Hi, our dealers keep asking for a folding quadcopter frame that carries a small action camera on a stabilised two-axis gimbal. Their customers are keen aerial photographers who buy it bare and add their own motors, props, battery and electronics. They unfold it by hand on wet grass, fly, and fold it up again, with no tools and no loose parts. Dealers do repairs with hand tools. Plan on 2,000 sets a year.

The size class is 650 mm, motor to motor across the diagonal. Take-off mass is 2.5 kg and full thrust is 12.3 N a motor; I want a strength factor of 1.5 there. Up to 18 N of battery and electronics rides on top. Frame and gimbal together stay under 850 g. Folded, with the gimbal off, it fits a case 770 x 340 x 130 mm inside. It must take a 3 g landing at full mass. Motors bolt on with M3: a 16 x 19 mm cross, four on a 25 mm circle, or three on a 32 mm circle. Existing accessories hang on two 10 mm rails at 60 mm centres, so we need those rails, and the gimbal must come off them by hand.

The camera is a GoPro Hero 3 without its housing: 59 x 41 x 21 mm, 75 g, lens barrel 22.5 mm. It needs 45 degrees of roll each way, 135 down and 90 up in pitch, at 200 degrees a second, and 45 mm of air under it at any tilt. The gimbal runs off the flight battery, two to four cells, 12 V nominal and 6 W in steady use. Props turn at about 3,000 rpm in hover, and that shake mustn't show in the footage. We're a small machining and moulding shop, and we can't cut or drill carbon fibre here.

---

## What the frame has to carry

- **Thrust:** 12.3 N is twice the hover load (2.5 × 9.81 / 4 = 6.1 N). With the motor 296 mm from the arm's hinge, the root sees 3.6 N m.
- **Landing at 3 g:** 2.5 × 9.81 × 3 / 2 = 37 N on each leg.
- **Top load:** 18 N, which is 54 N in that landing.

## Getting 650 mm into a 340 mm case

| Choice | Option | Result |
|---|---|---|
| Arms | fixed | tips 353 mm from the middle, about 500 mm square: too wide |
| | fold fore and aft | 689 mm long, but legs folded outward make it 2 × (61 + 183 + 8) = 504 mm wide |
| | **fold sideways, over the legs** | 689 × 300 mm |
| Legs | fixed | 249 mm high |
| | **fold outward to level** | 111 mm high |
| Lock | pin or thumbscrew | a loose part, or a slow one |
| | **snap clip** | one push |
| Tubes | phenolic, 16 × 1 mm | an arm bends 5.9 mm past its clip |
| | aluminium, same size | 117 g more, so about 889 g |
| | **carbon, cut and drilled by its supplier** | 0.67 mm |
| Main plates | both phenolic | estimated factor 1.2 |
| | **upper aluminium, lower phenolic** | estimated factor 2.2 |
| | every plate aluminium | about 856 g: too heavy |

The arms swing 45 degrees into two parallel pairs, 41 mm apart. The motor plates are 40 mm wide, so they pass with 1 mm between them. Flight motors wider than 41 mm won't fold side by side.

## One hinge and one clip for six limbs

Arms and legs use the same 16 mm tube, 22 mm gap, sleeve and clip, so two mouldings serve all six joints.

The glass-filled nylon sleeve is slit and bored 0.05 mm under the tube. A cross screw draws it tight. Two M2.5 pivot screws turn in 2.6 mm holes, and their friction holds a folded limb.

The acetal clip stands 48 mm from the arm's pivot. If the pivot screws carry none of the bending, thrust lays 12.3 × 296 / 48 = 76 N on one jaw. The tube sees 12.3 × 248 / 166 = 18 MPa. I estimate that a tube snaps in at 81 N and out at 70 N, which is 13 N and 11 N at the motor.

## Legs that want to spread

The skid stands 52 mm outside its hinge, so a landing pushes the leg out of its clip, 36.3 mm down the leg from the hinge. At 3 g that is 37 × 52 / 36.3 = 53 N, against 70 N to release. At 4 g the leg opens. Reversing the clip would lock the leg harder, but the leg could then no longer fold outward.

Each leg hangs between two phenolic cheeks, fixed to an aluminium bracket and a small block. At the foot, an aluminium gusset ties the bonded tee socket to two collars on the skid.

## Keeping the camera still

Direct brushless motors beat geared servos here, because gear backlash would show in the picture.

- **Roll:** the camera's centre is 15.5 mm off the axis: 0.075 × 9.81 × 0.0155 = 0.011 N m. The pitch motor, on the other side, offsets part of it.
- **Pitch:** 3.5 mm off, 0.003 N m.
- **Motor:** 0.03 N m rated, 0.05 peak. At 200 degrees a second it generates only 0.08 × 3.5 = 0.28 V.
- **Bearings:** two 4 × 9 × 4 mm bearings a motor, preloaded by a wave washer. The shaft slips through them, so the motor can be opened.

Four hollow silicone balls of about 0.7 N/mm each carry roughly 0.25 kg: √(2,800 / 0.25) / 2π = 17 Hz, a third of the props' 50 Hz. Pins stop both axes 3 degrees beyond the working range, before the leads come tight.

The gimbal's hooks sit ahead of the front rail hangers, so pulling two plugs lets it slide off. Those plugs would then be loose, so a 1 mm cord runs through each rail and is knotted outside both its plugs. With about 245 mm between the knots, 245 - 216 - 2.5 = 26.5 mm comes out at the front; hanging the plug beside a hook takes 5.5 + 12.5 = 18 mm. The hooks are open 9 mm on their outer side, where the cord slips out. The gimbal's middle is 106.5 mm forward, and the camera is further forward still, so the battery has to sit behind the frame's middle.

## Leads across two moving joints

Motor and sensor leads run outside the hanger and are tied on each side of every joint they cross. The roll loop is 50 mm long and needs 43; the pitch loop is 70 mm and needs 63. Controller sockets face up between the rails. The power lead is tied to the gimbal's mount and leaves with it.

## Pieces and how they are made

At 2,000 sets, moulds pay for the repeated plastic pieces, while plates and metal pieces stay with cutters.

| Pieces | Material | Process and what it asks |
|---|---|---|
| Lower plate, deck, motor plates, cheeks, damper plates | phenolic laminate, 1.5 mm | routed; rounded inside corners |
| Upper plate | aluminium 6061-T6, 1.5 mm | routed; hard anodised, as the pivots turn in it |
| Gussets | aluminium, 2.5 mm | laser-cut |
| Posts, spacers, tee sockets, dress washers | aluminium | turned |
| Brackets, straps, clamps, hangers, collars, roll arm, lens ring | aluminium | milled |
| Cheek blocks | aluminium | sawn square bar |
| Sleeves, cradle | PA6-GF30 | moulded; draft and slides |
| Clips; rail carriers | acetal; PA6 | moulded across their thickness |
| Controller cover, sensor lid | ABS | moulded |
| Rims, rail plugs | TPE | moulded |
| Pads, grommets; dampers | EPDM; silicone | pressed in moulds |
| Lens cushion | foam | die-cut |
| Motor bases, caps; rings; shafts | aluminium; S235; stainless 420 | turned; shafts hardened and ground |
| Circuit boards | FR4 | etched and soldered |

Tubes, stators, magnets, bearings, wave washers, pins, inserts, standoffs, screws, plain washers, connectors, ties and polyester cord are bought. Tee sockets and collars must be clear anodised, since wet carbon corrodes bare aluminium; the model still has them bare.

## Assembly and repair

1. Build arms, legs, gimbal motors and the gimbal as units; the gimbal's catch cord is tied last.
2. Fit spacers, brackets and blocks to the lower plate, then the legs between their cheeks.
3. Screw each arm down from below; add the rail hangers.
4. Close with the upper plate and fit its screws, then the deck.
5. Push in the rails, plug their rear ends, draw the plugs' cords through and knot on the front plugs. Slide on the gimbal past the cords and plug the front.

An arm changes with a hex key once the deck and the upper plate are off. A leg tube and its tee socket are bonded, so they are replaced together.

## Check against the brief

| Target | Verdict |
|---|---|
| 650 mm motor to motor | met; 2 × (29 + 296) = 650 mm |
| Thrust with factor 1.5 | to be tested; upper plate estimated at 108 of 240 MPa |
| 18 N on top | not met in flight at 2.5 kg; met for strength, if spread over the deck; 110 N mm on its narrowest 20 mm gives 15 MPa, or 44 at 3 g, of about 100; take-off at 2.5 kg leaves only about 16 N for it and the flight motors, so 18 N can't fly at that mass: will the buyer allow more, with thrust and landing worked out again, or put less on top? |
| Under 850 g | met; links add up to 348 + 4 × 50 + 2 × 58 + 65 + 43 = 772 g, above my 676 g budget |
| Case 770 × 340 × 130 mm | met; 689 × 300 × 111 mm |
| Folding by hand, no loose parts | met, on estimated clip forces: 13 N at a motor, 81 × 36.3 / 183 = 16 N at a skid; taking the gimbal off would free two rail plugs, so each hangs on a cord, with 26.5 mm out of the rail where 18 mm lets the hooks past |
| 3 g landing | to be tested; landing level, each leg clip takes 53 N of about 70, but 3 g on one skid is about 105 N and opens the leg, so the leg clips need deeper barbs; the gimbal's upper damper plate has to be worked out at 3 g, and thickened if it falls short |
| Motor patterns, rails | met with M3 button heads, 1.65 + 0.5 mm with a washer; an M3 socket head with its washer takes up all of the 3.5 mm over the tube, so it needs taller saddles |
| Gimbal off by hand | met; two plugs and the battery lead |
| Camera and angles | met, but the Hero 3 rides upside down and has to turn its own image; stops at 48 degrees of roll, 138 down and 93 up |
| 200 degrees a second | met; roll takes 0.011 / 0.08 × 16 + 0.28 = 2.5 V, of 7.4 on two cells |
| 45 mm under the camera | met; about 54 mm at its lowest corner |
| 12 V, 6 W steady | met; 2 × 0.4² × 16 + 0.2 = 5.3 W; four cells not shown: full, they give 16.8 V, and the controller, specified to 14.8, must be rated for that |
| No shake in the footage | to be tested |
| Hand-tool repair, no carbon cut here | met; units are held by screws, and tubes come cut and drilled |
| 2,000 a year | not costed; piece costs and machine hours have to be worked out |
| Wet grass | not shown; the nylon sleeves swell, with 0.1 mm of play in 22, which has to be worked out; under its vented cover the controller needs a coating |

Weak spots still open:

- The arms' first bending mode is estimated at 32 Hz, under the props' 50 Hz, and pivot play may add 1.3 mm at a motor. Props pass 32 Hz at 1,920 rpm; work out the sway there, and stiffen the clips if it's large.
- The upper damper plate is the first gimbal piece to fail in a hard landing. A crack missed there could drop gimbal and camera on someone in a later flight, so a slack catch cord, about 95 mm round, ties the gimbal hanger to the front rail carrier; its hold in such a fall has to be tested.
- Phenolic takes knocks worse than carbon would; a motor plate's free tail may break at about 12 N, so it must be shortened.
- On two cells the gimbal has rated torque but not its peak, which needs 10 V; whether gusts ask for more than 0.03 N m has to be flown.

The model below is drawn for 2.5 kg at take-off; the buyer's answer on that mass holds up its release.

design.py (build123d, millimetres) builds the pieces and their assembly, and ends with product, the parts list, where each made piece names the folder of its shop programs. Its other words: bodies: what moves as one, the first standing still; joins: how the copies of a body hold; joints: a tree, each at 0 in the pose drawn; holds_by: the pair that keeps a setting, or hand, or load; lifted: off the floor for this move; stops: copies that meet at the end of a range; followers: pushed along until they touch; cables: drawn only; order: each copy with the way it comes from, and how far; show: about six seconds of the product at work; in_place: wound, tied or threaded where it sits; limbs: a latch, tab or flap that bends as part of its piece; carries: the load of its use; yearly: how many are made in a year; spec: the ratings, loads, sizes and flows of such a product; drives: what moves each axis; tools: tool points with their payload. Part 1 of 3:

FILE: design.py
"""Folding 650 mm carbon quadcopter frame, with a two-axis brushless camera gimbal on its rails."""

from math import asin, cos, degrees, pi, radians, sin, sqrt, tan

from build123d import *


# ---------------------------------------------------------------- stock and fasteners
LAMINATE = "phenolic laminate"
PLATE_T = 1.5
CORNER_R = 1.2  # every corner of the frame's plates
TUBE_D, ROD_D, TUBE_WALL = 16, 10, 1  # stock roll-wrapped carbon tube, ground outside to 0.05: arms and legs; skids and rails
CARBON_DENSITY = 1.55  # g/cm3
M25, M25_CLEAR, M25_CLOSE, M25_SINK = 2.5, 2.7, 2.6, 5.6
M2, M2_CLEAR, M2_SINK = 2, 2.2, 4.5
M3_CLEAR = 3.2
TAP_DEPTH = 5.2  # blind M2.5 threads
INSERT_D, INSERT_L, SHORT_INSERT_L, SMALL_INSERT_D = 3.5, 4, 3, 3  # the moulded holes
INSERT_HEAD_D, INSERT_HEAD_T = 5.5, 0.6
KNURL_H, KNURL_TEETH = 0.2, 12  # an insert's knurl stands this far over its hole's wall, and melts into it
PLAIN_WASHER_D, PLAIN_WASHER_T = 6, 0.5  # ISO 7089, M2.5
TAPPER_D, TAPPER_PILOT, TAPPER_CLEAR = 2.2, 1.8, 2.4
DRAFT = 1

# ---------------------------------------------------------------- axes
WHEELBASE = 650
ARM_ANGLES = (45, 135, 225, 315)
PIVOT_R = 29  # from the middle to each arm's pivot
PIVOT_XY = PIVOT_R / sqrt(2)
ARM_FOLD = 45
HIP_X, HIP_DROP = 61, 25  # the leg's pivot: from the middle, and under the arms
LEG_L, LEG_SPLAY = 183, 16.5  # pivot to skid; from plumb
LEG_FOLD = 90 - LEG_SPLAY
PAD_D = 16
HIP_Z = PAD_D / 2 + LEG_L * cos(radians(LEG_SPLAY))
ARM_Z = HIP_Z + HIP_DROP
GAP = 22  # between the main plates, and between a leg's cheeks
FACE = GAP / 2 + PLATE_T  # from the middle of that gap to an outer face

# ---------------------------------------------------------------- body
BODY_X = 73
BODY_OUTLINE = [(BODY_X, 19), (70, 23), (60, 50), (60, 54.5), (43.5, 70.5), (43.5, 80), (40.5, 83), (23, 83), (19, 78)]
HUB_WINDOW = [(4, 9), (9, 4), (21, 4), (19, 11), (11, 19), (4, 21)]
END_WINDOW = [(11, 36), (19, 45), (19, 52), (16, 56), (12, 56), (9, 54)]
SIDE_WINDOW = [(63.5, 2.5), (60, 6), (51, 6), (48.5, 3)]
WEDGE_WINDOW = [(42, 12.5), (61, 12.5), (52, 20)]
BELL_WINDOW = [(60, 3), (56.5, 7.5), (52, 5), (46, 3.5), (43, 4), (41, 1.5)]  # along an arm
HUB_HOLE_D = 6
SPARE_HOLES = [(15, 64), (49, 23)]
SPACERS = [(10, 72), (64, 8.5), (0, 30), (29, 0)]
HEX_AF, HEX_L = 5, 4.5
SPACER_WAIST, POST_WAIST, WAIST_CONE = 4.2, 4.5, 0.8
POST_L, POST_AT = 24, (23, 47)
DECK_OUTLINE = [(33, 8), (28, 13), (28, 33), (33, 38), (33, 54), (26, 61), (14, 61), (9, 56)]
DECK_BONES = [(23, 36, 10), (43, 32, 9)]  # y, length, width
DECK_STRAP_X, DECK_STRAP_Y, DECK_STRAP_SLOT = 29, 46, (14, 2.6)

# ---------------------------------------------------------------- folding joint, shared by arms and legs
SLEEVE_L, SLEEVE_HALF_W, SLEEVE_NOSE_R = 30, 11.5, 5
SLEEVE_SECTION = [(12.5, 3.6), (9.6, 4.6), (4.5, 10.4)]
SLEEVE_FLARE = [(3, 4), (7.5, 9.4), (12, SLEEVE_HALF_W)]
SLEEVE_RIBS, SLEEVE_RIB_AT, SLEEVE_RIB_L = [(8.8, 6.4), (7.5, 7.9), (6.2, 9.4)], 13, 15  # three crests on each shoulder
SLEEVE_PLAY, EAR_BOSS_D, SLIT_W = 0.05, 8, 1.6
EAR_Z = GAP / 2 - SLEEVE_PLAY
EAR_ROOM, TUBE_SEAT, CROSS_AT = 6, 8, 20  # from the pivot: the ears' root, the tube's end, the cross screw
SLEEVE_BORE, WIRE_BORE, SLEEVE_MOUTH = TUBE_D - 0.05, 12, 0.7  # the tube springs the slit sleeve open, and the cross screw draws it tight
SLEEVE_FLOOR = TUBE_SEAT - 0.5  # the cross screw places the tube; its sawn end stays free
CROSS_SEAT, CROSS_BOSS_D = 13, 7  # the boss under the cross screw's washer
CLIP_T, CLIP_SCREWS, CLIP_BACK, CLIP_EDGE = 7.5, (9, 18), 21.5, 1.5
CLIP_NOTCH = (13, 5)  # where it starts, half its height
CLIP_CORE_D, CLIP_CORE, CLIP_HOLE_L = 2.6, (8, 1.6), 5.2
# Solid acetal jaws: the tube lets go at 70 N, with or without thrust, which is 11 N at a motor and 4 g on the legs at 2.5 kg.
# Full thrust lays 76 N on the upper jaw; it gives 0.1, at 23 MPa. Jaws and back bend together as the tube snaps through, at 2.3% strain.
JAW_ROOT, JAW_CROWN, JAW_TOP = 6, 10.5, 9.2  # where the jaw's back leaves the plate; its height over the tube, and at the tip
JAW_TIP, JAW_BARB, JAW_LEAD, JAW_HINGE = -10.5, 0.65, 8.2, 2
JAW_OPEN, JAW_PRELOAD = 8.3, 0.3  # degrees; how far the barbs stand in toward the seat, so that they press the tube home
ARM_CLIP_AT, LEG_CLIP_AT = 48, 36.3  # from the pivot

# ---------------------------------------------------------------- arm
ARM_TUBE_L = 314
MOTOR_AT = WHEELBASE / 2 - PIVOT_R
CLAMPS_AT = (22, -26)  # from the motor's centre
CLAMP_T, CLAMP_W, CLAMP_PITCH, CLAMP_TOP, CLAMP_EAR, CLAMP_SPLIT, CLAMP_RING_R = 5, 27, 22, 11.5, 6, 1, 9.7  # 3.5 over the tube takes an M3 socket head and its washer
CLAMP_RELIEF = (5.2, 3, 0.9)  # two scallops under the motor plate: place, radius, depth
MOUNT_OUTLINE = [(24.5, 7), (26, 9), (26, 12.5), (22, 16.5), (12, 16.5), (8.5, 20), (-9, 20), (-12.5, 16.5), (-26, 16.5), (-31, 12),
                 (-39, 12), (-41, 13), (-47, 13), (-49, 12), (-54, 12), (-56, 13), (-61, 13), (-63, 12), (-68, 12), (-70, 13), (-74, 13), (-78, 9)]
MOUNT_HEX_AF = 9
MOUNT_BOLTS = (19, 16, 25, 32)  # flight motor's M3 patterns: along, across, four on a circle, three on a circle
MOUNT_CROSS_BONES, MOUNT_CROSS_BONE = (17, -22.5), (16, 6.6)
MOUNT_TAIL_BONES, MOUNT_TAIL_Y, MOUNT_TAIL_BONE = (-43, -65), 5.7, (15, 5.6)
WASHER_D, WASHER_TOP_D, WASHER_H, WASHER_FLOOR, WASHER_CUP_D = 6.8, 5.8, 2.4, 0.8, 4.7
RIM_D, RIM_T, RIM_L, RIM_LAND, RIM_BORE, RIM_TIGHT = 17, 2, 8, 6, 10.5, 0.6
PLUG_D, PLUG_T, PLUG_L, PLUG_BORE = 13, 2.5, 10, 5.4  # the head is the end stop of the gimbal's hooks, and of the rail in its grommets
PLUG_TIGHT, PLUG_EDGE = 0.35, 0.8
CORD_D, CORD_HOLE = 1, 1.4  # braided polyester; its hole in a rail plug's head, which the knot doesn't pass

# ---------------------------------------------------------------- leg
BRACKET_T, BRACKET_W, BRACKET_PITCH, BRACKET_WINDOW_D = 6, 28, 22, 16
BRACKET_X = BODY_X - BRACKET_T / 2
FOOT_L, FOOT_TOP = 8, -5.5
FOOT_BOTTOM = SLEEVE_HALF_W - HIP_DROP  # the folded leg's stop
LUG_SCREW = (77.5, -9)  # x, and height from the arms' level
STRAP_T, STRAP_W, STRAP_WAIST, STRAP_END = 2.5, 6, 3.8, 6
BLOCK_X, BLOCK_A, BLOCK_PITCH = 44, 6, 5.5
CHEEK_TOP = HIP_DROP - FACE
CHEEK_OUTLINE = [(-21, CHEEK_TOP), (-21, 6.5), (-13, 3.5), (-14, -3), (-10.5, -16), (-7.5, -20), (-15, -33), (-14.5, -41), (-9.5, -45.5),
                 (-4.5, -44), (-3, -42.3), (0.5, -41.3), (5, -42.5), (10.5, -39), (10.5, -24), (14, -6), (17, -2), (22.5, 9), (22.5, 14),
                 (19, 20), (12.4, 20), (12.4, 9.4), (5.8, 9.4), (5.8, CHEEK_TOP)]  # x outward and z, from the pivot
CHEEK_WINDOW = [(-3.5, -5), (6.5, -5), (9, -9), (6.8, -15), (5.2, -17), (6, -23), (3, -26.5), (0, -24), (-1, -17), (-3, -15), (-5.5, -9)]
CHEEK_SLOT_L = 5
SOCKET_L, SOCKET_FOOT_D, SOCKET_FOOT_L, SOCKET_CONE, SOCKET_CHAMFER = 22, 15, 13, 4, 0.5
SOCKET_SEAT, SOCKET_SEAT_D = 7, 5  # spot face of the screw's head
SPIGOT_L, SPIGOT_PLAY, SOCKET_BORE, SOCKET_BORE_L = 14, 0.24, 12, 21
LEG_TUBE_L = LEG_L - TUBE_SEAT - ROD_D / 2 - SOCKET_L
GUSSET_T = 2.5
GUSSET_SLIT, GUSSET_SCREW_H = GUSSET_T + 0.1, 12
GUSSET_OUTLINE = [(54, ROD_D / 2 + 0.2), (54, 12.7), (18, ROD_D / 2 + SOCKET_FOOT_L)]  # along the skid, and over its axis
COLLAR_Y, COLLAR_T, COLLAR_D, COLLAR_EAR_W, COLLAR_TOP, COLLAR_SCREW_H = 50, 6, 13, 8, 12.3, 9.3
COLLAR_BORE = ROD_D - 0.08  # the skid springs the collar open, and the screw draws it shut on the gusset
SKID_L = 294
PAD_L, PAD_END, PAD_EDGE = 21, 3, 0.8
PAD_WAIST, PAD_RIB_L, PAD_RIM_D, PAD_RIM_L = 12.6, 5.5, 14.5, 2.5
RUBBER_GRIP = 0.3

# ---------------------------------------------------------------- rails: 10 mm at 60 mm centres, the usual payload standard
RAIL_PITCH, RAIL_L, RAIL_DROP = 60, 216, 12.5
RAIL_Y, RAIL_Z = -30, ARM_Z - FACE - RAIL_DROP  # the rails are slid forward in their grommets to carry the gimbal
HANGER_Y, HANGER_T, HANGER_D, HANGER_PITCH = 72, 4.5, 21, 15
GROMMET_D, GROMMET_WAIST, GROMMET_LIP = 24, 16, 2.5

# ---------------------------------------------------------------- gimbal mount; heights from the rails' axis
GIMBAL_Y = -106.5  # ahead of the hangers: with the two front plugs pulled, it slides off the rails
CARRIER_Y, CARRIER_T, CARRIER_DROP, CARRIER_SCREW_X = 27, 4, 15, 9
CARRIER_OUTLINE = [(13, -CARRIER_DROP), (13, -13), (24, -6.8), (33, -6.8), (33, -5.4), (31.8, -4.6),
                   (31.8, 4.6), (35.5, 5.6), (35.5, 6.8), (24.5, 6.8), (3, -11)]
CARRIER_HOLES, CARRIER_HOLE_D = [(22, 0.5), (17.5, -4.5)], 2.4
CARRIER_BOSS_D, CARRIER_BOSS_L, CARRIER_PILOT_L, HOOK_GRIP = 5.6, 6.5, 6, 0.2
DAMPER_AT, DAMPER_GAP, DAMPER_D, DAMPER_SHOULDER, DAMPER_NECK, DAMPER_LIP_D, DAMPER_LIP_T = (34, 28), 9.5, 12, 9, 8.4, 12, 1.8
DAMPER_LIP_EDGE = 0.5  # the gimbal hangs on the lips, which keep their thickness out to this chamfer
DAMPER_WALL = 0.6  # in silicone of 30 Shore A each ball gives 0.7 N/mm: gimbal and camera swing at 17 Hz, a third of the rotors' speed
MOUNT_Z = -CARRIER_DROP - PLATE_T  # underside of the upper damper plate
TRAY_Z = MOUNT_Z - DAMPER_GAP - PLATE_T  # underside of the lower one
DAMPER_OUTLINE = [(33.5, 16), (40.5, 24), (40.5, 31), (37, 34.5), (29, 34.5), (25, 31.5)]
MOUNT_WINDOW = (56, 47)
TRAY_WINDOW, TRAY_WINDOW_Y = (26, 6), 22.5  # the leads' way down, which their plugs pass
BOARD, BOARD_T, BOARD_HOLES, BOARD_LIFT, STANDOFF_AF = (46, 32), 1.6, (39, 25), 6, 4
SOCKETS = {"Roll": (-9.4, 1), "Sensor": (0, 1), "Pitch": (9.4, 1), "Power": (-10.3, -1), "Radio": (-1.8, -1), "Setup": (8.6, -1)}  # x, row
GH_PITCH, GH_RIM, GH_DEPTH, GH_H, GH_WALL, GH_LATCH, PLUG_OUT = 1.25, 4.5, 4.1, 4.25, 0.6, 0.35, 3  # JST GH
SOCKET_Y, SOCKET_BACK, BOARD_R = 12.5, 0.8, 1.5  # the controller's two rows; the sensor socket's mouth behind its board's edge; a board's corners
COVER, COVER_WALL, COVER_R, COVER_PLAY = (51, 37), 1.5, 3, 0.2
COVER_H = BOARD_LIFT + BOARD_T + GH_DEPTH  # flush with the sockets' mouths, so that plugs and latches stand free above it
COVER_PORT, COVER_BOSS_D, COVER_WELL_D, COVER_FLOOR = (27.5, 5), 6.2, 4.2, 1.4
COVER_VENT, COVER_VENTS, COVER_VENT_PITCH = (16, 1.6), 6, 4.5

# ---------------------------------------------------------------- gimbal motor 2208; z from the face of the arm that carries it
MOTOR_D, BASE_T, PILOT_D, PILOT_L, PILOT_PLAY = 27, 3, 15, 1, 0.03
BASE_SCREW_R, BASE_SCREW_ANGLES, LEAD_SLOT = 10.5, (60, 180, 300), (3.4, 8.5)  # slot: width, inner end
BEARING_BORE, BEARING_D, BEARING_W, BEARING_SPLIT = 4, 9, 4, 5.6  # 684ZZ
BEARING_SEAT, JOURNAL_D = BEARING_D - 0.01, BEARING_BORE - 0.008  # N7: the outer rings are pressed in; g5: the shaft slips through the inner ones
STEM_D, STEM_TOP, STEM_BORE, STEM_STEP_D = 11, 12, 8, 12.6
STATOR_D, STATOR_H, STATOR_Z, STATOR_SLOTS, WINDING_OUT = 22, 8, 3.9, 12, 0.8
MAGNET_BORE, MAGNET_Z, GLUE_PLAY = 22.6, 3.6, 0.04
RING_Z, RING_TOP, RING_BORE = 3.4, 13, 25
CAP_SPIGOT_Z, CAP_SPIGOT_BORE, CAP_WEB_Z, CAP_TOP, CAP_EDGE, CAP_HUB_D = 11.7, 22.8, 13.4, 17.5, 2, 5.4
WAVE_D, WAVE_BORE, WAVE_T, WAVE_H = 5.8, 4.4, 0.15, 0.8  # 1.5 high when free; it takes up both bearings' play and width, and preloads them with about 8 N
WAVE_TURNS, WAVE_HALVES, WAVE_GAP = 3, 5, 0.01
SHOULDER_Z, CAP_BORE, CAP_PLAY, SHAFT_FLAT = STEM_TOP + WAVE_H, 3, 0.01, 1.2  # the cap slips on up to this shoulder of the shaft
SET_SCREW_Z, SET_SCREW_L, SET_SCREW_WAY = 15.4, 6, 2.4
FLANGE_D, FLANGE_T, FLANGE_Z, NOSE_L, NOSE_PLAY = 14, 2.5, -4, 1.5, 0.02
FLANGE_SCREW_R, FLANGE_SCREW_ANGLES = 4.75, (60, 180, 300)
LEAD_IN = 0.3  # chamfer of every end that goes into a fit
SEAT_D, SEAT_T = 28, 3.5  # the disc of an arm that a motor is screwed to

# ---------------------------------------------------------------- gimbal links
ROLL_Z, ROLL_POSE, ROLL_RANGE, PITCH_RANGE = -80, 13, 45, (-90, 135)
OVERRUN = 3  # degrees from the controller's limits to the stops
ROLL_STOP, PITCH_STOPS = ROLL_RANGE + OVERRUN, (PITCH_RANGE[0] - OVERRUN, PITCH_RANGE[1] + OVERRUN)
STOP_PIN_D, STOP_HOLE_D = 2.5, 2.49  # two dowel pins in the roll arm
ROLL_PIN_R, ROLL_PIN_L, ROLL_TRACK = 13, 6, (5, 1.5)  # width and depth of its notch in the cup's rim
PITCH_PIN_R, PITCH_PIN_ANGLE, PITCH_PIN_L, PITCH_TRACK = 11, 210, 4, (3.1, 1.25)  # its groove in the cradle's disc
PITCH_PIN_OUT = 1.3  # pressed through onto a recessed anvil, it stands this far out of the arm whatever its length
CRANK_W, CUP_FRONT, CUP_BACK, CUP_BORE, CUP_BLEND = 8, 12, 24.5, 24, 6.5
CRANK_OUTLINE = [(-15, 0), (-15, -15), (CUP_FRONT, -27), (CUP_FRONT, -42), (17, -42), (17, -23.5), (-10, -11.5), (-10, -4), (4, -4), (4, 0)]
CRANK_R, CRANK_SCREWS = 3.2, (-12.5, 0.5)
YOKE_FRONT, YOKE_BAR_T, YOKE_H, YOKE_BLEND, YOKE_ROOT_R = 7, 4, 16, 5.5, 2
YOKE_BACK = CUP_BACK + FLANGE_Z
PITCH_Y = -37
# The seat is a GoPro Hero 3's, without its housing; the lens barrel is 22.5 across. The prongs stand alike above and below the pitch axis, so the ring
# goes on either way up: tail down for a camera with its lens here, tail up for the Hero 3, which lies in the cradle upside down and turns its own image.
CAMERA, LENS_AT = (59, 21, 41), (-28, 6.5)
CRADLE_SIDE, CRADLE_WALL, CRADLE_BACK = 14, 2.5, 7
CRADLE_OUTLINE = [(-39, 21.5), (-35, 21.5), (-31, 27.4), (-25, 27.4), (-21, 21.5), (-8, 21.5), (8, 7), (CRADLE_SIDE + 1, 7)]
CRADLE_R, CRADLE_BLEND = 3, 1.5  # corners; the feet of the prongs' ears
PITCH_SEAT_X = CRADLE_SIDE + CRADLE_WALL - FLANGE_Z
CUSHION_T, CUSHION_ROOM = 1.5, 1  # foam behind the lens ring, free and on the camera
PRONG_L = CAMERA[1] + CUSHION_ROOM  # the ring is screwed hard onto the prongs, and only the foam presses the camera
PRONG_TIP = CRADLE_BACK - PRONG_L
PRONG_Z, PRONG_D, PRONG_CORE = 23.9, 6.2, (3.2, 16)
RIB_T, RIB_H, RIB_Z, RIB_START, RIB_RAMP = 2, 3, 5, -1, 6  # two ribs behind the cradle's neck
LEAD_POST, LEAD_POST_X, LEAD_POST_H = (2.5, 3), 13.75, 12.5  # the sensor lead is tied to it
LENS_RING_D, LENS_RING_T, LENS_BORE, RING_CHAMFER, LENS_EAR_R, LENS_SLOT, LENS_SLOT_Z = 29, 3, 23, 0.6, 3.2, (10, 2.6), -14
SENSOR, SENSOR_T, SENSOR_X, SENSOR_HOLE_Z, SENSOR_LIFT, SENSOR_BOSS_D = (20, 22), 1, -14, 7.8, 5, 4.8
LID, LID_R, LID_WALL, LID_PAD, LID_PORT = (24, 26), 2.5, 1.2, 0.5, (9.5, 5)
SENSOR_LEAD_D, MOTOR_WIRE_D, POWER_WIRE_D, LEAD_ROOM, BATTERY_PLUG_Y = 1.3, 0.8, 0.9, 1.8, -76
TIE_W, TIE_T, TIE_HEAD, TIE_EYE = 2.5, 1, (4.4, 3.4, 4.5), 2.2
NECK_TIE_Z, ARM_TIE_Y, POST_TIE_H = -31, 2.5, 10

ON_END = (Align.CENTER, Align.CENTER, Align.MIN)
HANGING = (Align.CENTER, Align.CENTER, Align.MAX)


# ================================================================ outlines
def across_x(points):
    """Half an outline and its mirror image in the x axis."""
    return points + [(x, -y) for x, y in reversed(points)]


def across_y(points):
    """Half an outline and its mirror image in the y axis."""
    return points + [(-x, y) for x, y in reversed(points)]


def fourfold(*points):
    """The points and their mirror images in both axes."""
    return [q for x, y in points for q in dict.fromkeys([(x, y), (-x, y), (-x, -y), (x, -y)])]


def turned(x, y, angle):
    return x * cos(radians(angle)) - y * sin(radians(angle)), x * sin(radians(angle)) + y * cos(radians(angle))


def rounded(points, radius=CORNER_R):
    with BuildSketch() as outline:
        Polygon(*points, align=None)
        fillet(outline.vertices(), radius)
    return outline.sketch


def bone(length, width):
    """A slot with widened ends, for a strap or a cable tie."""
    x, y = length / 2, width / 2
    return rounded(across_x(across_y([(x, 0.3 * y), (x - 0.6 * y, y), (x - 1.35 * y, y), (x - 2 * y, 0.65 * y)])))


def turning(points):
    """Half a section through the z axis, as (radius, z)."""
    with BuildSketch(Plane.XZ) as section:
        Polygon(*points, align=None)
    return section.sketch


def circles_of(part, diameter, *heights):
    """The round edges of that diameter about z, at those heights."""
    return [e for e in part.edges().filter_by(GeomType.CIRCLE) if abs(2 * e.radius - diameter) < 0.001 and any(abs(e.arc_center.Z - z) < 0.001 for z in heights)]


CLIP_HOLES = fourfold(*[turned(PIVOT_R + ARM_CLIP_AT, t, ARM_ANGLES[0]) for t in CLIP_SCREWS])
BRACKET_HOLES = fourfold((BRACKET_X, BRACKET_PITCH / 2))
HANGER_HOLES = fourfold(*[(RAIL_PITCH / 2 + side * HANGER_PITCH / 2, HANGER_Y) for side in (-1, 1)])
BLOCK_HOLES = fourfold((BLOCK_X, BLOCK_PITCH / 2))
BOARD_SCREWS = fourfold((BOARD_HOLES[0] / 2, BOARD_HOLES[1] / 2))
CARRIER_SCREWS = fourfold((CARRIER_SCREW_X, CARRIER_Y))
GUSSET_SCREWS = [(0, GUSSET_SCREW_H), *across_y([(COLLAR_Y, COLLAR_SCREW_H)])]


# ================================================================ plates
def main_plate_sketch():
    """What the two main plates have in common."""
    with BuildSketch() as plate:
        add(rounded(across_x(across_y(BODY_OUTLINE))))
        with PolarLocations(0, 4):
            add(rounded(HUB_WINDOW), mode=Mode.SUBTRACT)
        with PolarLocations(0, 2):
            add(rounded(across_y(END_WINDOW)), mode=Mode.SUBTRACT)
            add(rounded(across_x(SIDE_WINDOW)), mode=Mode.SUBTRACT)
            add(rounded(WEDGE_WINDOW), mode=Mode.SUBTRACT)
            add(rounded([(x, -y) for x, y in WEDGE_WINDOW]), mode=Mode.SUBTRACT)
        Circle(HUB_HOLE_D / 2, mode=Mode.SUBTRACT)
        with Locations(*fourfold((PIVOT_XY, PIVOT_XY))):
            Circle(M25_CLOSE / 2, mode=Mode.SUBTRACT)
        with Locations(*fourfold(*SPACERS), *CLIP_HOLES, *BRACKET_HOLES):
            Circle(M25_CLEAR / 2, mode=Mode.SUBTRACT)
        with Locations(*fourfold(*SPARE_HOLES)):
            Circle(M3_CLEAR / 2, mode=Mode.SUBTRACT)
    return plate.sketch


def make_upper_plate():
    with BuildPart() as plate:
        with BuildSketch():
            add(main_plate_sketch())
            with PolarLocations(0, 4, ARM_ANGLES[0]):
                add(rounded(across_x(BELL_WINDOW)), mode=Mode.SUBTRACT)
        extrude(amount=PLATE_T)
        with Locations(*fourfold(POST_AT)):
            Hole(M25_CLEAR / 2)
        with Locations(*HANGER_HOLES, *fourfold((BLOCK_X, 0))):  # a key reaches the hangers' screws through these
            Hole(M3_CLEAR / 2)
    return plate.part


def make_lower_plate():
    with BuildPart() as plate:
        extrude(main_plate_sketch(), amount=PLATE_T)
        with Locations(*HANGER_HOLES, *BLOCK_HOLES):
            Hole(M25_CLEAR / 2)
    return plate.part


def make_top_deck():
    with BuildPart() as deck:
        with BuildSketch():
            add(rounded(across_x(across_y(DECK_OUTLINE))))
            for y, length, width in DECK_BONES:
                with Locations(*fourfold((0, y))):
                    add(bone(length, width), mode=Mode.SUBTRACT)
            with Locations(*fourfold((DECK_STRAP_X, 0), (DECK_STRAP_X, DECK_STRAP_Y))):
                SlotOverall(*DECK_STRAP_SLOT, rotation=90, mode=Mode.SUBTRACT)
        extrude(amount=PLATE_T)
        with Locations(*fourfold(POST_AT)):
            Hole(M25_CLEAR / 2)
    return deck.part


def make_motor_plate():
    along, across, four, three = MOUNT_BOLTS
    with BuildPart() as plate:
        with BuildSketch():
            add(rounded(across_x(MOUNT_OUTLINE)))
            add(rounded([turned(0, MOUNT_HEX_AF / sqrt(3), a) for a in range(0, 360, 60)]), mode=Mode.SUBTRACT)
            with Locations(*[(x, 0) for x in MOUNT_CROSS_BONES]):
                add(bone(*MOUNT_CROSS_BONE), rotation=90, mode=Mode.SUBTRACT)
            with Locations(*across_x([(x, MOUNT_TAIL_Y) for x in MOUNT_TAIL_BONES])):
                add(bone(*MOUNT_TAIL_BONE), mode=Mode.SUBTRACT)
        extrude(amount=PLATE_T)
        with Locations(*fourfold((along / 2, 0), (0, across / 2))):
            Hole(M3_CLEAR / 2)
        with PolarLocations(four / 2, 4, 45):
            Hole(M3_CLEAR / 2)
        with PolarLocations(three / 2, 3, 60):
            Hole(M3_CLEAR / 2)
        with Locations(*across_x([(x, CLAMP_PITCH / 2) for x in CLAMPS_AT])):
            Hole(M25_CLEAR / 2)
    return plate.part


CHEEK_SCREWS = [(LUG_SCREW[0] - HIP_X, LUG_SCREW[1] + HIP_DROP), (BLOCK_X - HIP_X, CHEEK_TOP - BLOCK_A / 2)]
CHEEK_SLOTS = [turned(-t, -LEG_CLIP_AT, LEG_SPLAY) for t in CLIP_SCREWS]


def make_leg_cheek():
    with BuildPart() as cheek:
        with BuildSketch():
            add(rounded(CHEEK_OUTLINE))
            add(rounded(CHEEK_WINDOW), mode=Mode.SUBTRACT)
            with Locations(*CHEEK_SLOTS):  # the clip slides here, to set the leg's splay
                SlotOverall(CHEEK_SLOT_L, M25_CLEAR, rotation=LEG_SPLAY, mode=Mode.SUBTRACT)
        extrude(amount=PLATE_T)
        Hole(M25_CLOSE / 2)
        with Locations(*CHEEK_SCREWS):
            Hole(M25_CLEAR / 2)
    return cheek.part


def make_skid_gusset():
    with BuildPart() as gusset:
        extrude(rounded(across_y(GUSSET_OUTLINE)), amount=GUSSET_T)
        with Locations(*GUSSET_SCREWS):
            Hole(M25_CLEAR / 2)
    return gusset.part


def damper_plate_sketch():
    with BuildSketch() as plate:
        add(rounded(across_x(across_y(DAMPER_OUTLINE)), 2 * CORNER_R))
        with Locations(*fourfold(DAMPER_AT)):
            Circle(DAMPER_NECK / 2, mode=Mode.SUBTRACT)
    return plate.sketch


def make_upper_damper_plate():
    with BuildPart() as plate:
        with BuildSketch():
            add(damper_plate_sketch())
            RectangleRounded(*MOUNT_WINDOW, COVER_R, mode=Mode.SUBTRACT)
        extrude(amount=PLATE_T)
        with Locations(*CARRIER_SCREWS):
            Hole(TAPPER_CLEAR / 2)
    return plate.part


def make_lower_damper_plate():
    with BuildPart() as plate:
        with BuildSketch():
            add(damper_plate_sketch())
            with Locations(*fourfold((0, TRAY_WINDOW_Y))):
                SlotOverall(*TRAY_WINDOW, mode=Mode.SUBTRACT)
        extrude(amount=PLATE_T)
        with Locations(*BOARD_SCREWS):
            Hole(M2_CLEAR / 2)
        with Locations(*[(0, y) for y in CRANK_SCREWS]):
            Hole(M25_CLEAR / 2)
    return plate.part


# ================================================================ tubes
def tube(diameter, length, cross_hole=False):
    """Carbon tube, which its supplier cuts to length, and drills where a sleeve's screw passes."""
    with BuildPart() as piece:
        with BuildSketch(Plane.YZ):
            Circle(diameter / 2)
            Circle(diameter / 2 - TUBE_WALL, mode=Mode.SUBTRACT)
        extrude(amount=length)
        if cross_hole:
            with Locations(Location((CROSS_AT - TUBE_SEAT, 0, 0), (90, 0, 0))):
                Cylinder(M25_CLEAR / 2, 2 * diameter, mode=Mode.SUBTRACT)
    return piece.part


def make_arm_tube():
    return tube(TUBE_D, ARM_TUBE_L, cross_hole=True)


def make_leg_tube():
    return tube(TUBE_D, LEG_TUBE_L, cross_hole=True)


def make_skid_tube():
    return tube(ROD_D, SKID_L)


def make_rail():
    return tube(ROD_D, RAIL_L)


# ================================================================ turned pieces of the frame
def pillar(length, waist):
    """Hexagon bar with a turned waist, tapped at both ends."""
    with BuildPart() as piece:
        with BuildSketch():
            RegularPolygon(HEX_AF / 2, 6, major_radius=False)
        extrude(amount=length)
        out = waist / 2 + WAIST_CONE
        revolve(turning([(out, HEX_L), (waist / 2, HEX_L + WAIST_CONE), (waist / 2, length - HEX_L - WAIST_CONE), (out, length - HEX_L)]), Axis.Z, mode=Mode.SUBTRACT)
        with Locations(Plane.XY.offset(length), Plane(z_dir=(0, 0, -1), origin=(0, 0, 0))):
            Cylinder(M25 / 2, TAP_DEPTH, align=HANGING, mode=Mode.SUBTRACT)
    return piece.part


def make_deck_post():
    return pillar(POST_L, POST_WAIST)


def make_spacer():
    return pillar(GAP, SPACER_WAIST)


def make_dress_washer():
    with BuildPart() as washer:
        revolve(turning([(M25_CLEAR / 2, 0), (WASHER_D / 2, 0), (WASHER_D / 2, WASHER_FLOOR), (WASHER_TOP_D / 2, WASHER_H),
                         (WASHER_CUP_D / 2, WASHER_H), (WASHER_CUP_D / 2, WASHER_FLOOR), (M25_CLEAR / 2, WASHER_FLOOR)]), Axis.Z)
    return washer.part


SPIGOT_D = TUBE_D - 2 * TUBE_WALL - SPIGOT_PLAY


def make_tee_socket():
    """Stands on the skid at z = 0; its spigot is bonded into the leg tube."""
    top = SOCKET_L + SPIGOT_L
    with BuildPart() as socket:
        revolve(turning([(0, 0), (SOCKET_FOOT_D / 2, 0), (SOCKET_FOOT_D / 2, SOCKET_FOOT_L), (TUBE_D / 2, SOCKET_FOOT_L + SOCKET_CONE), (TUBE_D / 2, SOCKET_L),
                         (SPIGOT_D / 2, SOCKET_L), (SPIGOT_D / 2, top), (SOCKET_BORE / 2, top), (SOCKET_BORE / 2, top - SOCKET_BORE_L), (0, top - SOCKET_BORE_L)]), Axis.Z)
        chamfer(circles_of(socket, SPIGOT_D, top) + circles_of(socket, SOCKET_FOOT_D, 0), SOCKET_CHAMFER)
        Box(GUSSET_SLIT, TUBE_D, SOCKET_FOOT_L, align=ON_END, mode=Mode.SUBTRACT)
        with Locations(Plane((SOCKET_FOOT_D / 2, 0, GUSSET_SCREW_H - ROD_D / 2), z_dir=(1, 0, 0))):
            CounterBoreHole(M25_CLEAR / 2, SOCKET_SEAT_D / 2, SOCKET_FOOT_D / 2 - SOCKET_SEAT, SOCKET_FOOT_D / 2)
            Hole(M25 / 2)
    return socket.part


# ================================================================ milled pieces of the frame
def make_clamp_saddle():
    """The tube runs along z, and +y is up."""
    at, radius, depth = CLAMP_RELIEF
    with BuildPart() as saddle:
        with BuildSketch():
            with Locations((0, CLAMP_SPLIT / 2)):
                Rectangle(CLAMP_W, CLAMP_TOP - CLAMP_SPLIT / 2, align=(Align.CENTER, Align.MIN))
            Circle(TUBE_D / 2, mode=Mode.SUBTRACT)
            with Locations(*across_y([(at, CLAMP_TOP + radius - depth)])):
                Circle(radius, mode=Mode.SUBTRACT)
        extrude(amount=CLAMP_T)
        chamfer([e for e in saddle.edges().filter_by(Axis.Z) if abs(e.center().X) > CLAMP_W / 2 - 0.01], 0.4)
        with Locations(*[Plane((x, CLAMP_TOP, CLAMP_T / 2), z_dir=(0, 1, 0)) for x in (-CLAMP_PITCH / 2, CLAMP_PITCH / 2)]):
            Hole(M25_CLEAR / 2)
    return saddle.part


def make_clamp_cap():
    with BuildPart() as cap:
        with BuildSketch() as outline:
            Circle(CLAMP_RING_R)
            Rectangle(CLAMP_W, 2 * CLAMP_EAR)
            split(bisect_by=Plane.XZ.offset(CLAMP_SPLIT / 2))
            fillet([v for v in outline.vertices() if abs(v.Y + CLAMP_EAR) < 0.01 and abs(v.X) < CLAMP_RING_R], 2.5)
            Circle(TUBE_D / 2, mode=Mode.SUBTRACT)
        extrude(amount=CLAMP_T)
        chamfer([e for e in cap.edges().filter_by(Axis.Z) if abs(e.center().X) > CLAMP_W / 2 - 0.01], 0.4)
        with Locations(*[Plane((x, 0, CLAMP_T / 2), z_dir=(0, 1, 0)) for x in (-CLAMP_PITCH / 2, CLAMP_PITCH / 2)]):
            Hole(M25 / 2)
    return cap.part


def bracket_upright_sketch():
    """In y and z; the folded arms lie in its waist."""
    with BuildSketch() as upright:
        Rectangle(BRACKET_W, GAP)
        with Locations(*fourfold((PIVOT_XY, 0))):
            Circle(TUBE_D / 2, mode=Mode.SUBTRACT)
    return upright.sketch


def make_leg_bracket():
    with BuildPart() as bracket:
        with BuildSketch(Plane.YZ):
            add(bracket_upright_sketch())
        extrude(amount=BRACKET_T / 2, both=True)
        with Locations((BRACKET_T / 2, 0, FOOT_BOTTOM)):
            Box(FOOT_L, GAP, FOOT_TOP - FOOT_BOTTOM, align=(Align.MIN, Align.CENTER, Align.MIN))
        with Locations(Plane.YZ):
            Hole(BRACKET_WINDOW_D / 2)
        for side in (-1, 1):
            with Locations(*[Plane((0, y, side * GAP / 2), z_dir=(0, 0, side)) for y in (-BRACKET_PITCH / 2, BRACKET_PITCH / 2)],
                           Plane((LUG_SCREW[0] - BRACKET_X, side * GAP / 2, LUG_SCREW[1]), z_dir=(0, side, 0))):
                Cylinder(M25 / 2, TAP_DEPTH, align=HANGING, mode=Mode.SUBTRACT)
    return bracket.part


def make_bracket_strap():
    end = BRACKET_PITCH / 2 + STRAP_END / 2
    with BuildPart() as strap:
        extrude(rounded(across_x(across_y([(end, STRAP_W / 2), (end - STRAP_END, STRAP_W / 2), (end - STRAP_END - 2.5, STRAP_WAIST / 2)])), 1.6), amount=STRAP_T)
        with GridLocations(BRACKET_PITCH, 0, 2, 1):
            Hole(M25_CLEAR / 2)
    return strap.part


def make_cheek_block():
    """Carries the cheeks' inner ends, under the lower plate"""
    with BuildPart() as block:
        Box(BLOCK_A, GAP, BLOCK_A)
        with GridLocations(0, BLOCK_PITCH, 1, 2):
            Hole(M25 / 2)
        with Locations(*[Plane((0, side * GAP / 2, 0), z_dir=(0, side, 0)) for side in (-1, 1)]):
            Cylinder(M25 / 2, TAP_DEPTH, align=HANGING, mode=Mode.SUBTRACT)
    return block.part


def make_rail_hanger():
    with BuildPart() as hanger:
        with BuildSketch():
            Circle(HANGER_D / 2)
            Rectangle(HANGER_D, RAIL_DROP, align=(Align.CENTER, Align.MIN))
        extrude(amount=HANGER_T)
        Hole(GROMMET_WAIST / 2)
        with Locations(*[Plane((x, RAIL_DROP, HANGER_T / 2), z_dir=(0, 1, 0)) for x in (-HANGER_PITCH / 2, HANGER_PITCH / 2)]):
            Cylinder(M25 / 2, TAP_DEPTH, align=HANGING, mode=Mode.SUBTRACT)
    return hanger.part


def collar_sketch():
    with BuildSketch() as outline:
        Circle(COLLAR_D / 2)
        Rectangle(COLLAR_EAR_W, COLLAR_TOP, align=(Align.CENTER, Align.MIN))
        fillet([v for v in outline.vertices() if 0 < v.Y < COLLAR_D / 2], 1.6)
    return outline.sketch


def make_skid_collar():
    with BuildPart() as collar:
        extrude(collar_sketch(), amount=COLLAR_T)
        Hole(COLLAR_BORE / 2)
        Box(GUSSET_SLIT, COLLAR_TOP, COLLAR_T, align=(Align.CENTER, Align.MIN, Align.MIN), mode=Mode.SUBTRACT)
        with Locations(Plane((0, COLLAR_SCREW_H, COLLAR_T / 2), z_dir=(1, 0, 0))):
            Hole(M25 / 2)
            Cylinder(M25_CLEAR / 2, COLLAR_EAR_W, align=ON_END, mode=Mode.SUBTRACT)
    return collar.part


# ================================================================ mouldings of the frame
def make_pivot_sleeve():
    """Pivots about z; the tube leaves along +x."""
    with BuildPart() as sleeve:
        with BuildSketch():
            with BuildLine():
                Polyline(*across_x(SLEEVE_FLARE + [(SLEEVE_L, SLEEVE_HALF_W)]))
                Line((0, 0), SLEEVE_FLARE[0])
                Line((0, 0), (SLEEVE_FLARE[0][0], -SLEEVE_FLARE[0][1]))
            make_face()
            Circle(SLEEVE_NOSE_R)
        extrude(amount=GAP / 2, taper=DRAFT)
        mirror(about=Plane.XY)
        with BuildSketch(Plane.YZ):
            Polygon(*across_x(across_y(SLEEVE_SECTION)), align=None)
        extrude(amount=SLEEVE_L + 1, both=True, mode=Mode.INTERSECT)
        with BuildSketch(Plane.YZ.offset(SLEEVE_RIB_AT)):
            for y, z in SLEEVE_RIBS:
                Rectangle(2 * y, 2 * z)
        extrude(amount=SLEEVE_RIB_L)
        with Locations(Plane((CROSS_AT, 0, 0), z_dir=(0, -1, 0))):
            Cylinder(CROSS_BOSS_D / 2, CROSS_SEAT, align=ON_END)
        with Locations(*[Plane((0, 0, side * EAR_Z), z_dir=(0, 0, side)) for side in (-1, 1)]):
            Cylinder(EAR_BOSS_D / 2, 1, align=HANGING)
        with Locations((EAR_ROOM, 0, 0)):  # the room between the ears lets wires into the tube
            Box(3 * SLEEVE_NOSE_R, 3 * SLEEVE_HALF_W, 2 * (EAR_Z - INSERT_L), align=(Align.MAX, Align.CENTER, Align.CENTER), mode=Mode.SUBTRACT)
        with Locations(Plane.YZ.offset(SLEEVE_L)):
            Cylinder(SLEEVE_BORE / 2, SLEEVE_L - SLEEVE_FLOOR, align=HANGING, mode=Mode.SUBTRACT)
            Cylinder(WIRE_BORE / 2, SLEEVE_L, align=HANGING, mode=Mode.SUBTRACT)
            Cone(SLEEVE_BORE / 2, SLEEVE_BORE / 2 + SLEEVE_MOUTH, SLEEVE_MOUTH, align=HANGING, mode=Mode.SUBTRACT)
        with Locations((TUBE_SEAT + 1, 0, 0)):
            Box(SLEEVE_L, SLIT_W, GAP, align=(Align.MIN, Align.CENTER, Align.CENTER), mode=Mode.SUBTRACT)
        Hole(INSERT_D / 2)
        with Locations(Plane((CROSS_AT, SLEEVE_HALF_W, 0), z_dir=(0, 1, 0))):  # the insert's hole runs through to the bore, and its head takes the screw's pull
            Hole(M25_CLEAR / 2)
            CounterBoreHole(INSERT_D / 2, INSERT_HEAD_D / 2, INSERT_HEAD_T, SLEEVE_HALF_W)
    return sleeve.part


JAW_MOUTH = TUBE_D / 2 - JAW_BARB
JAW_NIP = JAW_PRELOAD - sqrt((TUBE_D / 2) ** 2 - JAW_MOUTH**2)


def make_tube_clip():
    """The tube runs along x, and snaps in from -y."""
    notch_at, notch_h = CLIP_NOTCH
    with BuildPart() as clip:
        with BuildSketch(Plane.YZ) as outline:
            Polygon(*across_x([(JAW_NIP, JAW_MOUTH), (JAW_TIP, JAW_LEAD), (JAW_TIP, JAW_TOP), (0, JAW_CROWN), (JAW_ROOT, GAP / 2),
                               (CLIP_BACK, GAP / 2), (CLIP_BACK, notch_h), (notch_at, notch_h)]), align=None)
            fillet([v for v in outline.vertices() if abs(v.X - notch_at) < 0.01], 3)
            fillet([v for v in outline.vertices() if abs(v.X - JAW_TIP) < 0.01], 0.4)
            add(Circle(TUBE_D / 2, mode=Mode.PRIVATE) & Pos(JAW_PRELOAD, 0) * Circle(TUBE_D / 2, mode=Mode.PRIVATE), mode=Mode.SUBTRACT)
            with Locations(*across_x([(sum(CLIP_SCREWS) / 2, (GAP / 2 + notch_h) / 2)])):
                Circle(CLIP_CORE_D / 2, mode=Mode.SUBTRACT)
            with Locations(((TUBE_D / 2 + notch_at) / 2, 0)):
                SlotOverall(*CLIP_CORE, rotation=90, mode=Mode.SUBTRACT)
        extrude(amount=CLIP_T / 2, both=True)
        with BuildSketch():
            with Locations((0, JAW_TIP)):
                RectangleRounded(CLIP_T, CLIP_BACK - JAW_TIP, CLIP_EDGE, align=(Align.CENTER, Align.MIN))
        extrude(amount=GAP, both=True, mode=Mode.INTERSECT)
        for side in (-1, 1):
            for y, depth in zip(CLIP_SCREWS, (CLIP_HOLE_L, GAP / 2 - notch_h)):
                with Locations(Plane((0, y, side * GAP / 2), z_dir=(0, 0, side))):
                    Cylinder(INSERT_D / 2, depth, align=HANGING, mode=Mode.SUBTRACT)
    return clip.part


def make_arm_rim():
    """Guards the wires from the tube's edge; the tube ends at z = 0."""
    spigot = TUBE_D - 2 * TUBE_WALL + RIM_TIGHT
    with BuildPart() as rim:
        revolve(turning([(RIM_BORE / 2 + 0.15, -RIM_L), (spigot / 2 - RIM_TIGHT, -RIM_L), (spigot / 2, -RIM_LAND), (spigot / 2, 0), (RIM_D / 2, 0), (RIM_D / 2, RIM_T), (RIM_BORE / 2, RIM_T)]), Axis.Z)
        fillet(circles_of(rim, RIM_D, RIM_T) + circles_of(rim, RIM_BORE, RIM_T), PLUG_EDGE)
    return rim.part


def make_rail_plug():
    spigot = ROD_D - 2 * TUBE_WALL + PLUG_TIGHT
    with BuildPart() as plug:
        revolve(turning([(CORD_HOLE / 2, 0), (PLUG_BORE / 2, 0), (PLUG_BORE / 2 + 0.1, -PLUG_L), (spigot / 2, -PLUG_L), (spigot / 2, 0), (PLUG_D / 2, 0),
                         (PLUG_D / 2, PLUG_T), (CORD_HOLE / 2, PLUG_T)]), Axis.Z)
        chamfer(circles_of(plug, spigot, -PLUG_L), 0.5)
        fillet(circles_of(plug, PLUG_D, PLUG_T), PLUG_EDGE)
    return plug.part


def make_skid_pad():
    """A spool with a rib in the middle, open at z = 0."""
    bore = ROD_D - RUBBER_GRIP
    with BuildPart() as pad:
        with Locations((0, 0, PAD_L / 2)):
            Cylinder(PAD_WAIST / 2, PAD_L)
            Cylinder(PAD_D / 2, PAD_RIB_L)
        with Locations((0, 0, PAD_RIM_L / 2), (0, 0, PAD_L - PAD_RIM_L / 2)):
            Cylinder(PAD_RIM_D / 2, PAD_RIM_L)
        fillet(circles_of(pad, PAD_D, (PAD_L - PAD_RIB_L) / 2, (PAD_L + PAD_RIB_L) / 2) + circles_of(pad, PAD_RIM_D, 0, PAD_L), PAD_EDGE)
        Cylinder(bore / 2, PAD_L - PAD_END, align=ON_END, mode=Mode.SUBTRACT)
        chamfer(circles_of(pad, bore, 0), 0.6)
    return pad.part

def make_grommet():
    bore, half = ROD_D - RUBBER_GRIP, HANGER_T / 2 + GROMMET_LIP
    with BuildPart() as grommet:
        revolve(turning(across_x([(GROMMET_WAIST / 2, HANGER_T / 2), (GROMMET_D / 2, HANGER_T / 2), (GROMMET_D / 2, half), (bore / 2, half)])), Axis.Z)
        fillet(circles_of(grommet, GROMMET_D, -half, half), 1.2)
        chamfer(circles_of(grommet, bore, -half, half), 0.6)
    return grommet.part


# ================================================================ gimbal mount
def make_rail_carrier():
    """The rails run along z, and +y is up."""
    with BuildPart() as carrier:
        with BuildSketch():
            Polygon(*across_y(CARRIER_OUTLINE), align=None)
            with GridLocations(RAIL_PITCH, 0, 2, 1):
                Circle((ROD_D - HOOK_GRIP) / 2, mode=Mode.SUBTRACT)
            with Locations(*across_y(CARRIER_HOLES)):
                Circle(CARRIER_HOLE_D / 2, mode=Mode.SUBTRACT)
        extrude(amount=CARRIER_T / 2, both=True)
        with Locations(*[Plane((x, -CARRIER_DROP, 0), z_dir=(0, 1, 0)) for x in (-CARRIER_SCREW_X, CARRIER_SCREW_X)]):
            Cylinder(CARRIER_BOSS_D / 2, CARRIER_BOSS_L, align=ON_END)
            Cylinder(TAPPER_PILOT / 2, CARRIER_PILOT_L, align=ON_END, mode=Mode.SUBTRACT)
    return carrier.part


DAMPER_BORE, DAMPER_BELLY = DAMPER_NECK - 2 * DAMPER_WALL, DAMPER_D - 2 * DAMPER_WALL


def make_damper():
    inner = DAMPER_GAP / 2
    outer, top = inner + PLATE_T, inner + PLATE_T + DAMPER_LIP_T
    with BuildPart() as damper:
        with BuildSketch(Plane.XZ):
            with BuildLine():
                for side in (-1, 1):
                    Polyline(*[(r / 2, side * z) for r, z in [(DAMPER_SHOULDER, inner), (DAMPER_NECK, inner), (DAMPER_NECK, outer), (DAMPER_LIP_D, outer),
                                                              (DAMPER_LIP_D, top - DAMPER_LIP_EDGE), (DAMPER_LIP_D - 2 * DAMPER_LIP_EDGE, top), (DAMPER_BORE, top), (DAMPER_BORE, inner)]])
                ThreePointArc((DAMPER_SHOULDER / 2, -inner), (DAMPER_D / 2, 0), (DAMPER_SHOULDER / 2, inner))
                ThreePointArc((DAMPER_BORE / 2, -inner), (DAMPER_BELLY / 2, 0), (DAMPER_BORE / 2, inner))
            make_face()
        revolve(axis=Axis.Z)
    return damper.part


def make_controller_board():
    with BuildPart() as board:
        with BuildSketch():
            RectangleRounded(*BOARD, BOARD_R)
        extrude(amount=BOARD_T)
        with Locations(*BOARD_SCREWS):
            Hole(TAPPER_CLEAR / 2)
    return board.part


def port_sketch(width, height):
    """A notch for plugs in the rim of a cover."""
    with BuildSketch() as port:
        Polygon(*across_y([(width / 2 + 0.06 * height, 0), (width / 2, height)]), align=None)
    return port.sketch


def make_controller_cover():
    """z = 0 is the top of the lower damper plate."""
    ceiling, board_top = COVER_H - COVER_WALL, BOARD_LIFT + BOARD_T
    with BuildPart() as cover:
        with BuildSketch(Plane.XY.offset(COVER_PLAY)):
            RectangleRounded(*COVER, COVER_R)
        extrude(amount=COVER_H - COVER_PLAY, taper=DRAFT)
        fillet(cover.edges().group_by(Axis.Z)[-1], COVER_WALL)
        with BuildSketch(Plane.XY.offset(COVER_PLAY)):
            RectangleRounded(COVER[0] - 2 * COVER_WALL, COVER[1] - 2 * COVER_WALL, COVER_R - COVER_WALL)
        extrude(amount=ceiling - COVER_PLAY, taper=DRAFT, mode=Mode.SUBTRACT)
        fillet([e for e in cover.edges(Select.LAST) if abs(e.center().Z - ceiling) < 0.01], 0.4 * COVER_WALL)
        with Locations(*[(x, y, board_top) for x, y in BOARD_SCREWS]):
            Cylinder(COVER_BOSS_D / 2, ceiling - board_top, align=ON_END)
        with Locations(*[(x, y, COVER_H) for x, y in BOARD_SCREWS]):
            CounterBoreHole(TAPPER_CLEAR / 2, COVER_WELL_D / 2, COVER_H - board_top - COVER_FLOOR)
        with BuildSketch(Plane.XY.offset(ceiling)):
            with GridLocations(0, 2 * SOCKET_Y, 1, 2):
                RectangleRounded(*COVER_PORT, 0.5)
            with GridLocations(COVER_VENT_PITCH, 0, COVER_VENTS, 1):
                SlotOverall(*COVER_VENT, rotation=90)
        extrude(amount=COVER_WALL, mode=Mode.SUBTRACT)
    return cover.part


# ================================================================ gimbal motor
def make_motor_base():
    width, inner_end = LEAD_SLOT
    pilot, stem, seat = (PILOT_D - PILOT_PLAY) / 2, (STEM_D - GLUE_PLAY) / 2, BEARING_SEAT / 2
    front, rear = BEARING_W - PILOT_L, STEM_TOP - BEARING_W
    with BuildPart() as base:
        revolve(turning([(seat, -PILOT_L), (pilot, -PILOT_L), (pilot, 0), (MOTOR_D / 2, 0), (MOTOR_D / 2, BASE_T), (STEM_STEP_D / 2, BASE_T),
                         (STEM_STEP_D / 2, STATOR_Z), (stem, STATOR_Z), (stem, STEM_TOP), (seat, STEM_TOP), (seat, rear),
                         (STEM_BORE / 2, rear), (STEM_BORE / 2, front), (seat, front)]), Axis.Z)
        chamfer(circles_of(base, 2 * pilot, -PILOT_L) + circles_of(base, 2 * stem, STEM_TOP) + circles_of(base, BEARING_SEAT, -PILOT_L, STEM_TOP), LEAD_IN)
        with Locations(*[turned(BASE_SCREW_R, 0, a) for a in BASE_SCREW_ANGLES]):
            Hole(M25 / 2)
        with BuildSketch():
            with Locations((MOTOR_D / 2, 0)):
                SlotOverall(MOTOR_D - 2 * inner_end, width)
        extrude(amount=BASE_T, mode=Mode.SUBTRACT)
    return base.part


def make_rotor_ring():
    """The steel ring that closes the magnets' flux."""
    with BuildPart() as ring:
        revolve(turning([(RING_BORE / 2, RING_Z), (MOTOR_D / 2, RING_Z), (MOTOR_D / 2, RING_TOP), (RING_BORE / 2, RING_TOP)]), Axis.Z)
        chamfer(circles_of(ring, RING_BORE, RING_TOP), LEAD_IN)
    return ring.part


def make_rotor_cap():
    spigot = RING_BORE - GLUE_PLAY
    with BuildPart() as cap:
        revolve(turning([(CAP_BORE / 2, SHOULDER_Z), (CAP_HUB_D / 2, SHOULDER_Z), (CAP_HUB_D / 2, CAP_WEB_Z), (CAP_SPIGOT_BORE / 2, CAP_WEB_Z), (CAP_SPIGOT_BORE / 2, CAP_SPIGOT_Z),
                         (spigot / 2, CAP_SPIGOT_Z), (spigot / 2, RING_TOP), (MOTOR_D / 2, RING_TOP), (MOTOR_D / 2, CAP_TOP), (CAP_BORE / 2, CAP_TOP)]), Axis.Z)
        fillet(circles_of(cap, MOTOR_D, CAP_TOP), CAP_EDGE)
        chamfer(circles_of(cap, spigot, CAP_SPIGOT_Z), LEAD_IN)
        with Locations(Plane((MOTOR_D / 2, 0, SET_SCREW_Z), z_dir=(1, 0, 0))):
            CounterBoreHole(M2 / 2, SET_SCREW_WAY / 2, MOTOR_D / 2 - SHAFT_FLAT - SET_SCREW_L, MOTOR_D / 2)
    return cap.part


def make_motor_shaft():
    nose, back, end = (BEARING_BORE - NOSE_PLAY) / 2, FLANGE_Z + FLANGE_T, (CAP_BORE - CAP_PLAY) / 2
    with BuildPart() as shaft:
        revolve(turning([(0, FLANGE_Z - NOSE_L), (nose, FLANGE_Z - NOSE_L), (nose, FLANGE_Z), (FLANGE_D / 2, FLANGE_Z), (FLANGE_D / 2, back), (CAP_HUB_D / 2, back),
                         (CAP_HUB_D / 2, -PILOT_L), (JOURNAL_D / 2, -PILOT_L), (JOURNAL_D / 2, SHOULDER_Z), (end, SHOULDER_Z), (end, CAP_TOP), (0, CAP_TOP)]), Axis.Z)
        chamfer(circles_of(shaft, 2 * nose, FLANGE_Z - NOSE_L) + circles_of(shaft, 2 * end, CAP_TOP), LEAD_IN)
        with Locations((SHAFT_FLAT, 0, CAP_WEB_Z)):  # the set screw's flat
            Box(CAP_BORE, CAP_BORE, CAP_TOP, align=(Align.MIN, Align.CENTER, Align.MIN), mode=Mode.SUBTRACT)
        with Locations(*[turned(FLANGE_SCREW_R, 0, a) for a in FLANGE_SCREW_ANGLES]):
            Hole(M2 / 2)
    return shaft.part


# ================================================================ gimbal links
CUP_Z = ROLL_Z - TRAY_Z
ROLL_SEAT = Plane((0, CUP_BACK, CUP_Z), x_dir=(0, 0, 1), z_dir=(0, 1, 0))  # in the gimbal hanger
PITCH_SEAT = Plane((PITCH_SEAT_X, PITCH_Y, 0), x_dir=(0, 1, 0), z_dir=(1, 0, 0))  # in the roll arm
ROLL_FLANGE = Plane((0, CUP_BACK, 0), x_dir=(0, 0, 1), z_dir=(0, 1, 0))  # in the roll arm
PITCH_FLANGE = Plane((PITCH_SEAT_X, 0, 0), x_dir=(0, 1, 0), z_dir=(1, 0, 0))  # in the cradle
CUP_RIM = ROLL_SEAT.offset(CUP_FRONT - CUP_BACK)
ROLL_PIN = Plane((ROLL_PIN_R, YOKE_FRONT, 0), z_dir=(0, 1, 0)).location  # in the roll arm, where each pin goes in
PITCH_PIN = PITCH_SEAT.location * Pos(*turned(PITCH_PIN_R, 0, PITCH_PIN_ANGLE), 0) * Rot(180, 0, 0)


def bolt_circle(seat, radius, angles, z):
    """Screw places on a motor's axis, heads away from the motor."""
    return [seat.location * Pos(*turned(radius, 0, a), z) * Rot(180, 0, 0) for a in angles]


def stop_track(radius, width, first, last):
    """The way of a stop pin round a motor's axis; the pin meets its ends at these two angles."""
    short = 2 * degrees(asin((width - STOP_PIN_D) / 4 / radius))
    with BuildSketch() as track:
        SlotArc(Edge.make_circle(radius, start_angle=first + short, end_angle=last - short), width)
    return track.sketch


def roll_track_sketch():
    return stop_track(ROLL_PIN_R, ROLL_TRACK[0], 90 - ROLL_STOP, 90 + ROLL_STOP)


def crank_front_sketch():
    """The gimbal hanger along y, in x and z."""
    with BuildSketch() as front:
        Rectangle(CRANK_W, -CUP_Z, align=(Align.CENTER, Align.MAX))
        with Locations((0, CUP_Z)):
            Circle(SEAT_D / 2)
        fillet([v for v in front.vertices() if CUP_Z + 1 < v.Y < -1], CUP_BLEND)
    return front.sketch


def crank_side_sketch():
    """The gimbal hanger along x, in y and z."""
    with BuildSketch() as side:
        Polygon(*CRANK_OUTLINE, align=None)
        with Locations((CUP_FRONT, CUP_Z)):
            Rectangle(CUP_BACK - CUP_FRONT, SEAT_D, align=(Align.MIN, Align.CENTER))
        corners = [CRANK_OUTLINE[k] for k in (1, 2, 5, 6, 7)] + [(CRANK_OUTLINE[5][0], CUP_Z + SEAT_D / 2)]
        fillet([v for v in side.vertices() if any((Vector(v) - Vector(corner)).length < 0.01 for corner in corners)], CRANK_R)
    return side.sketch
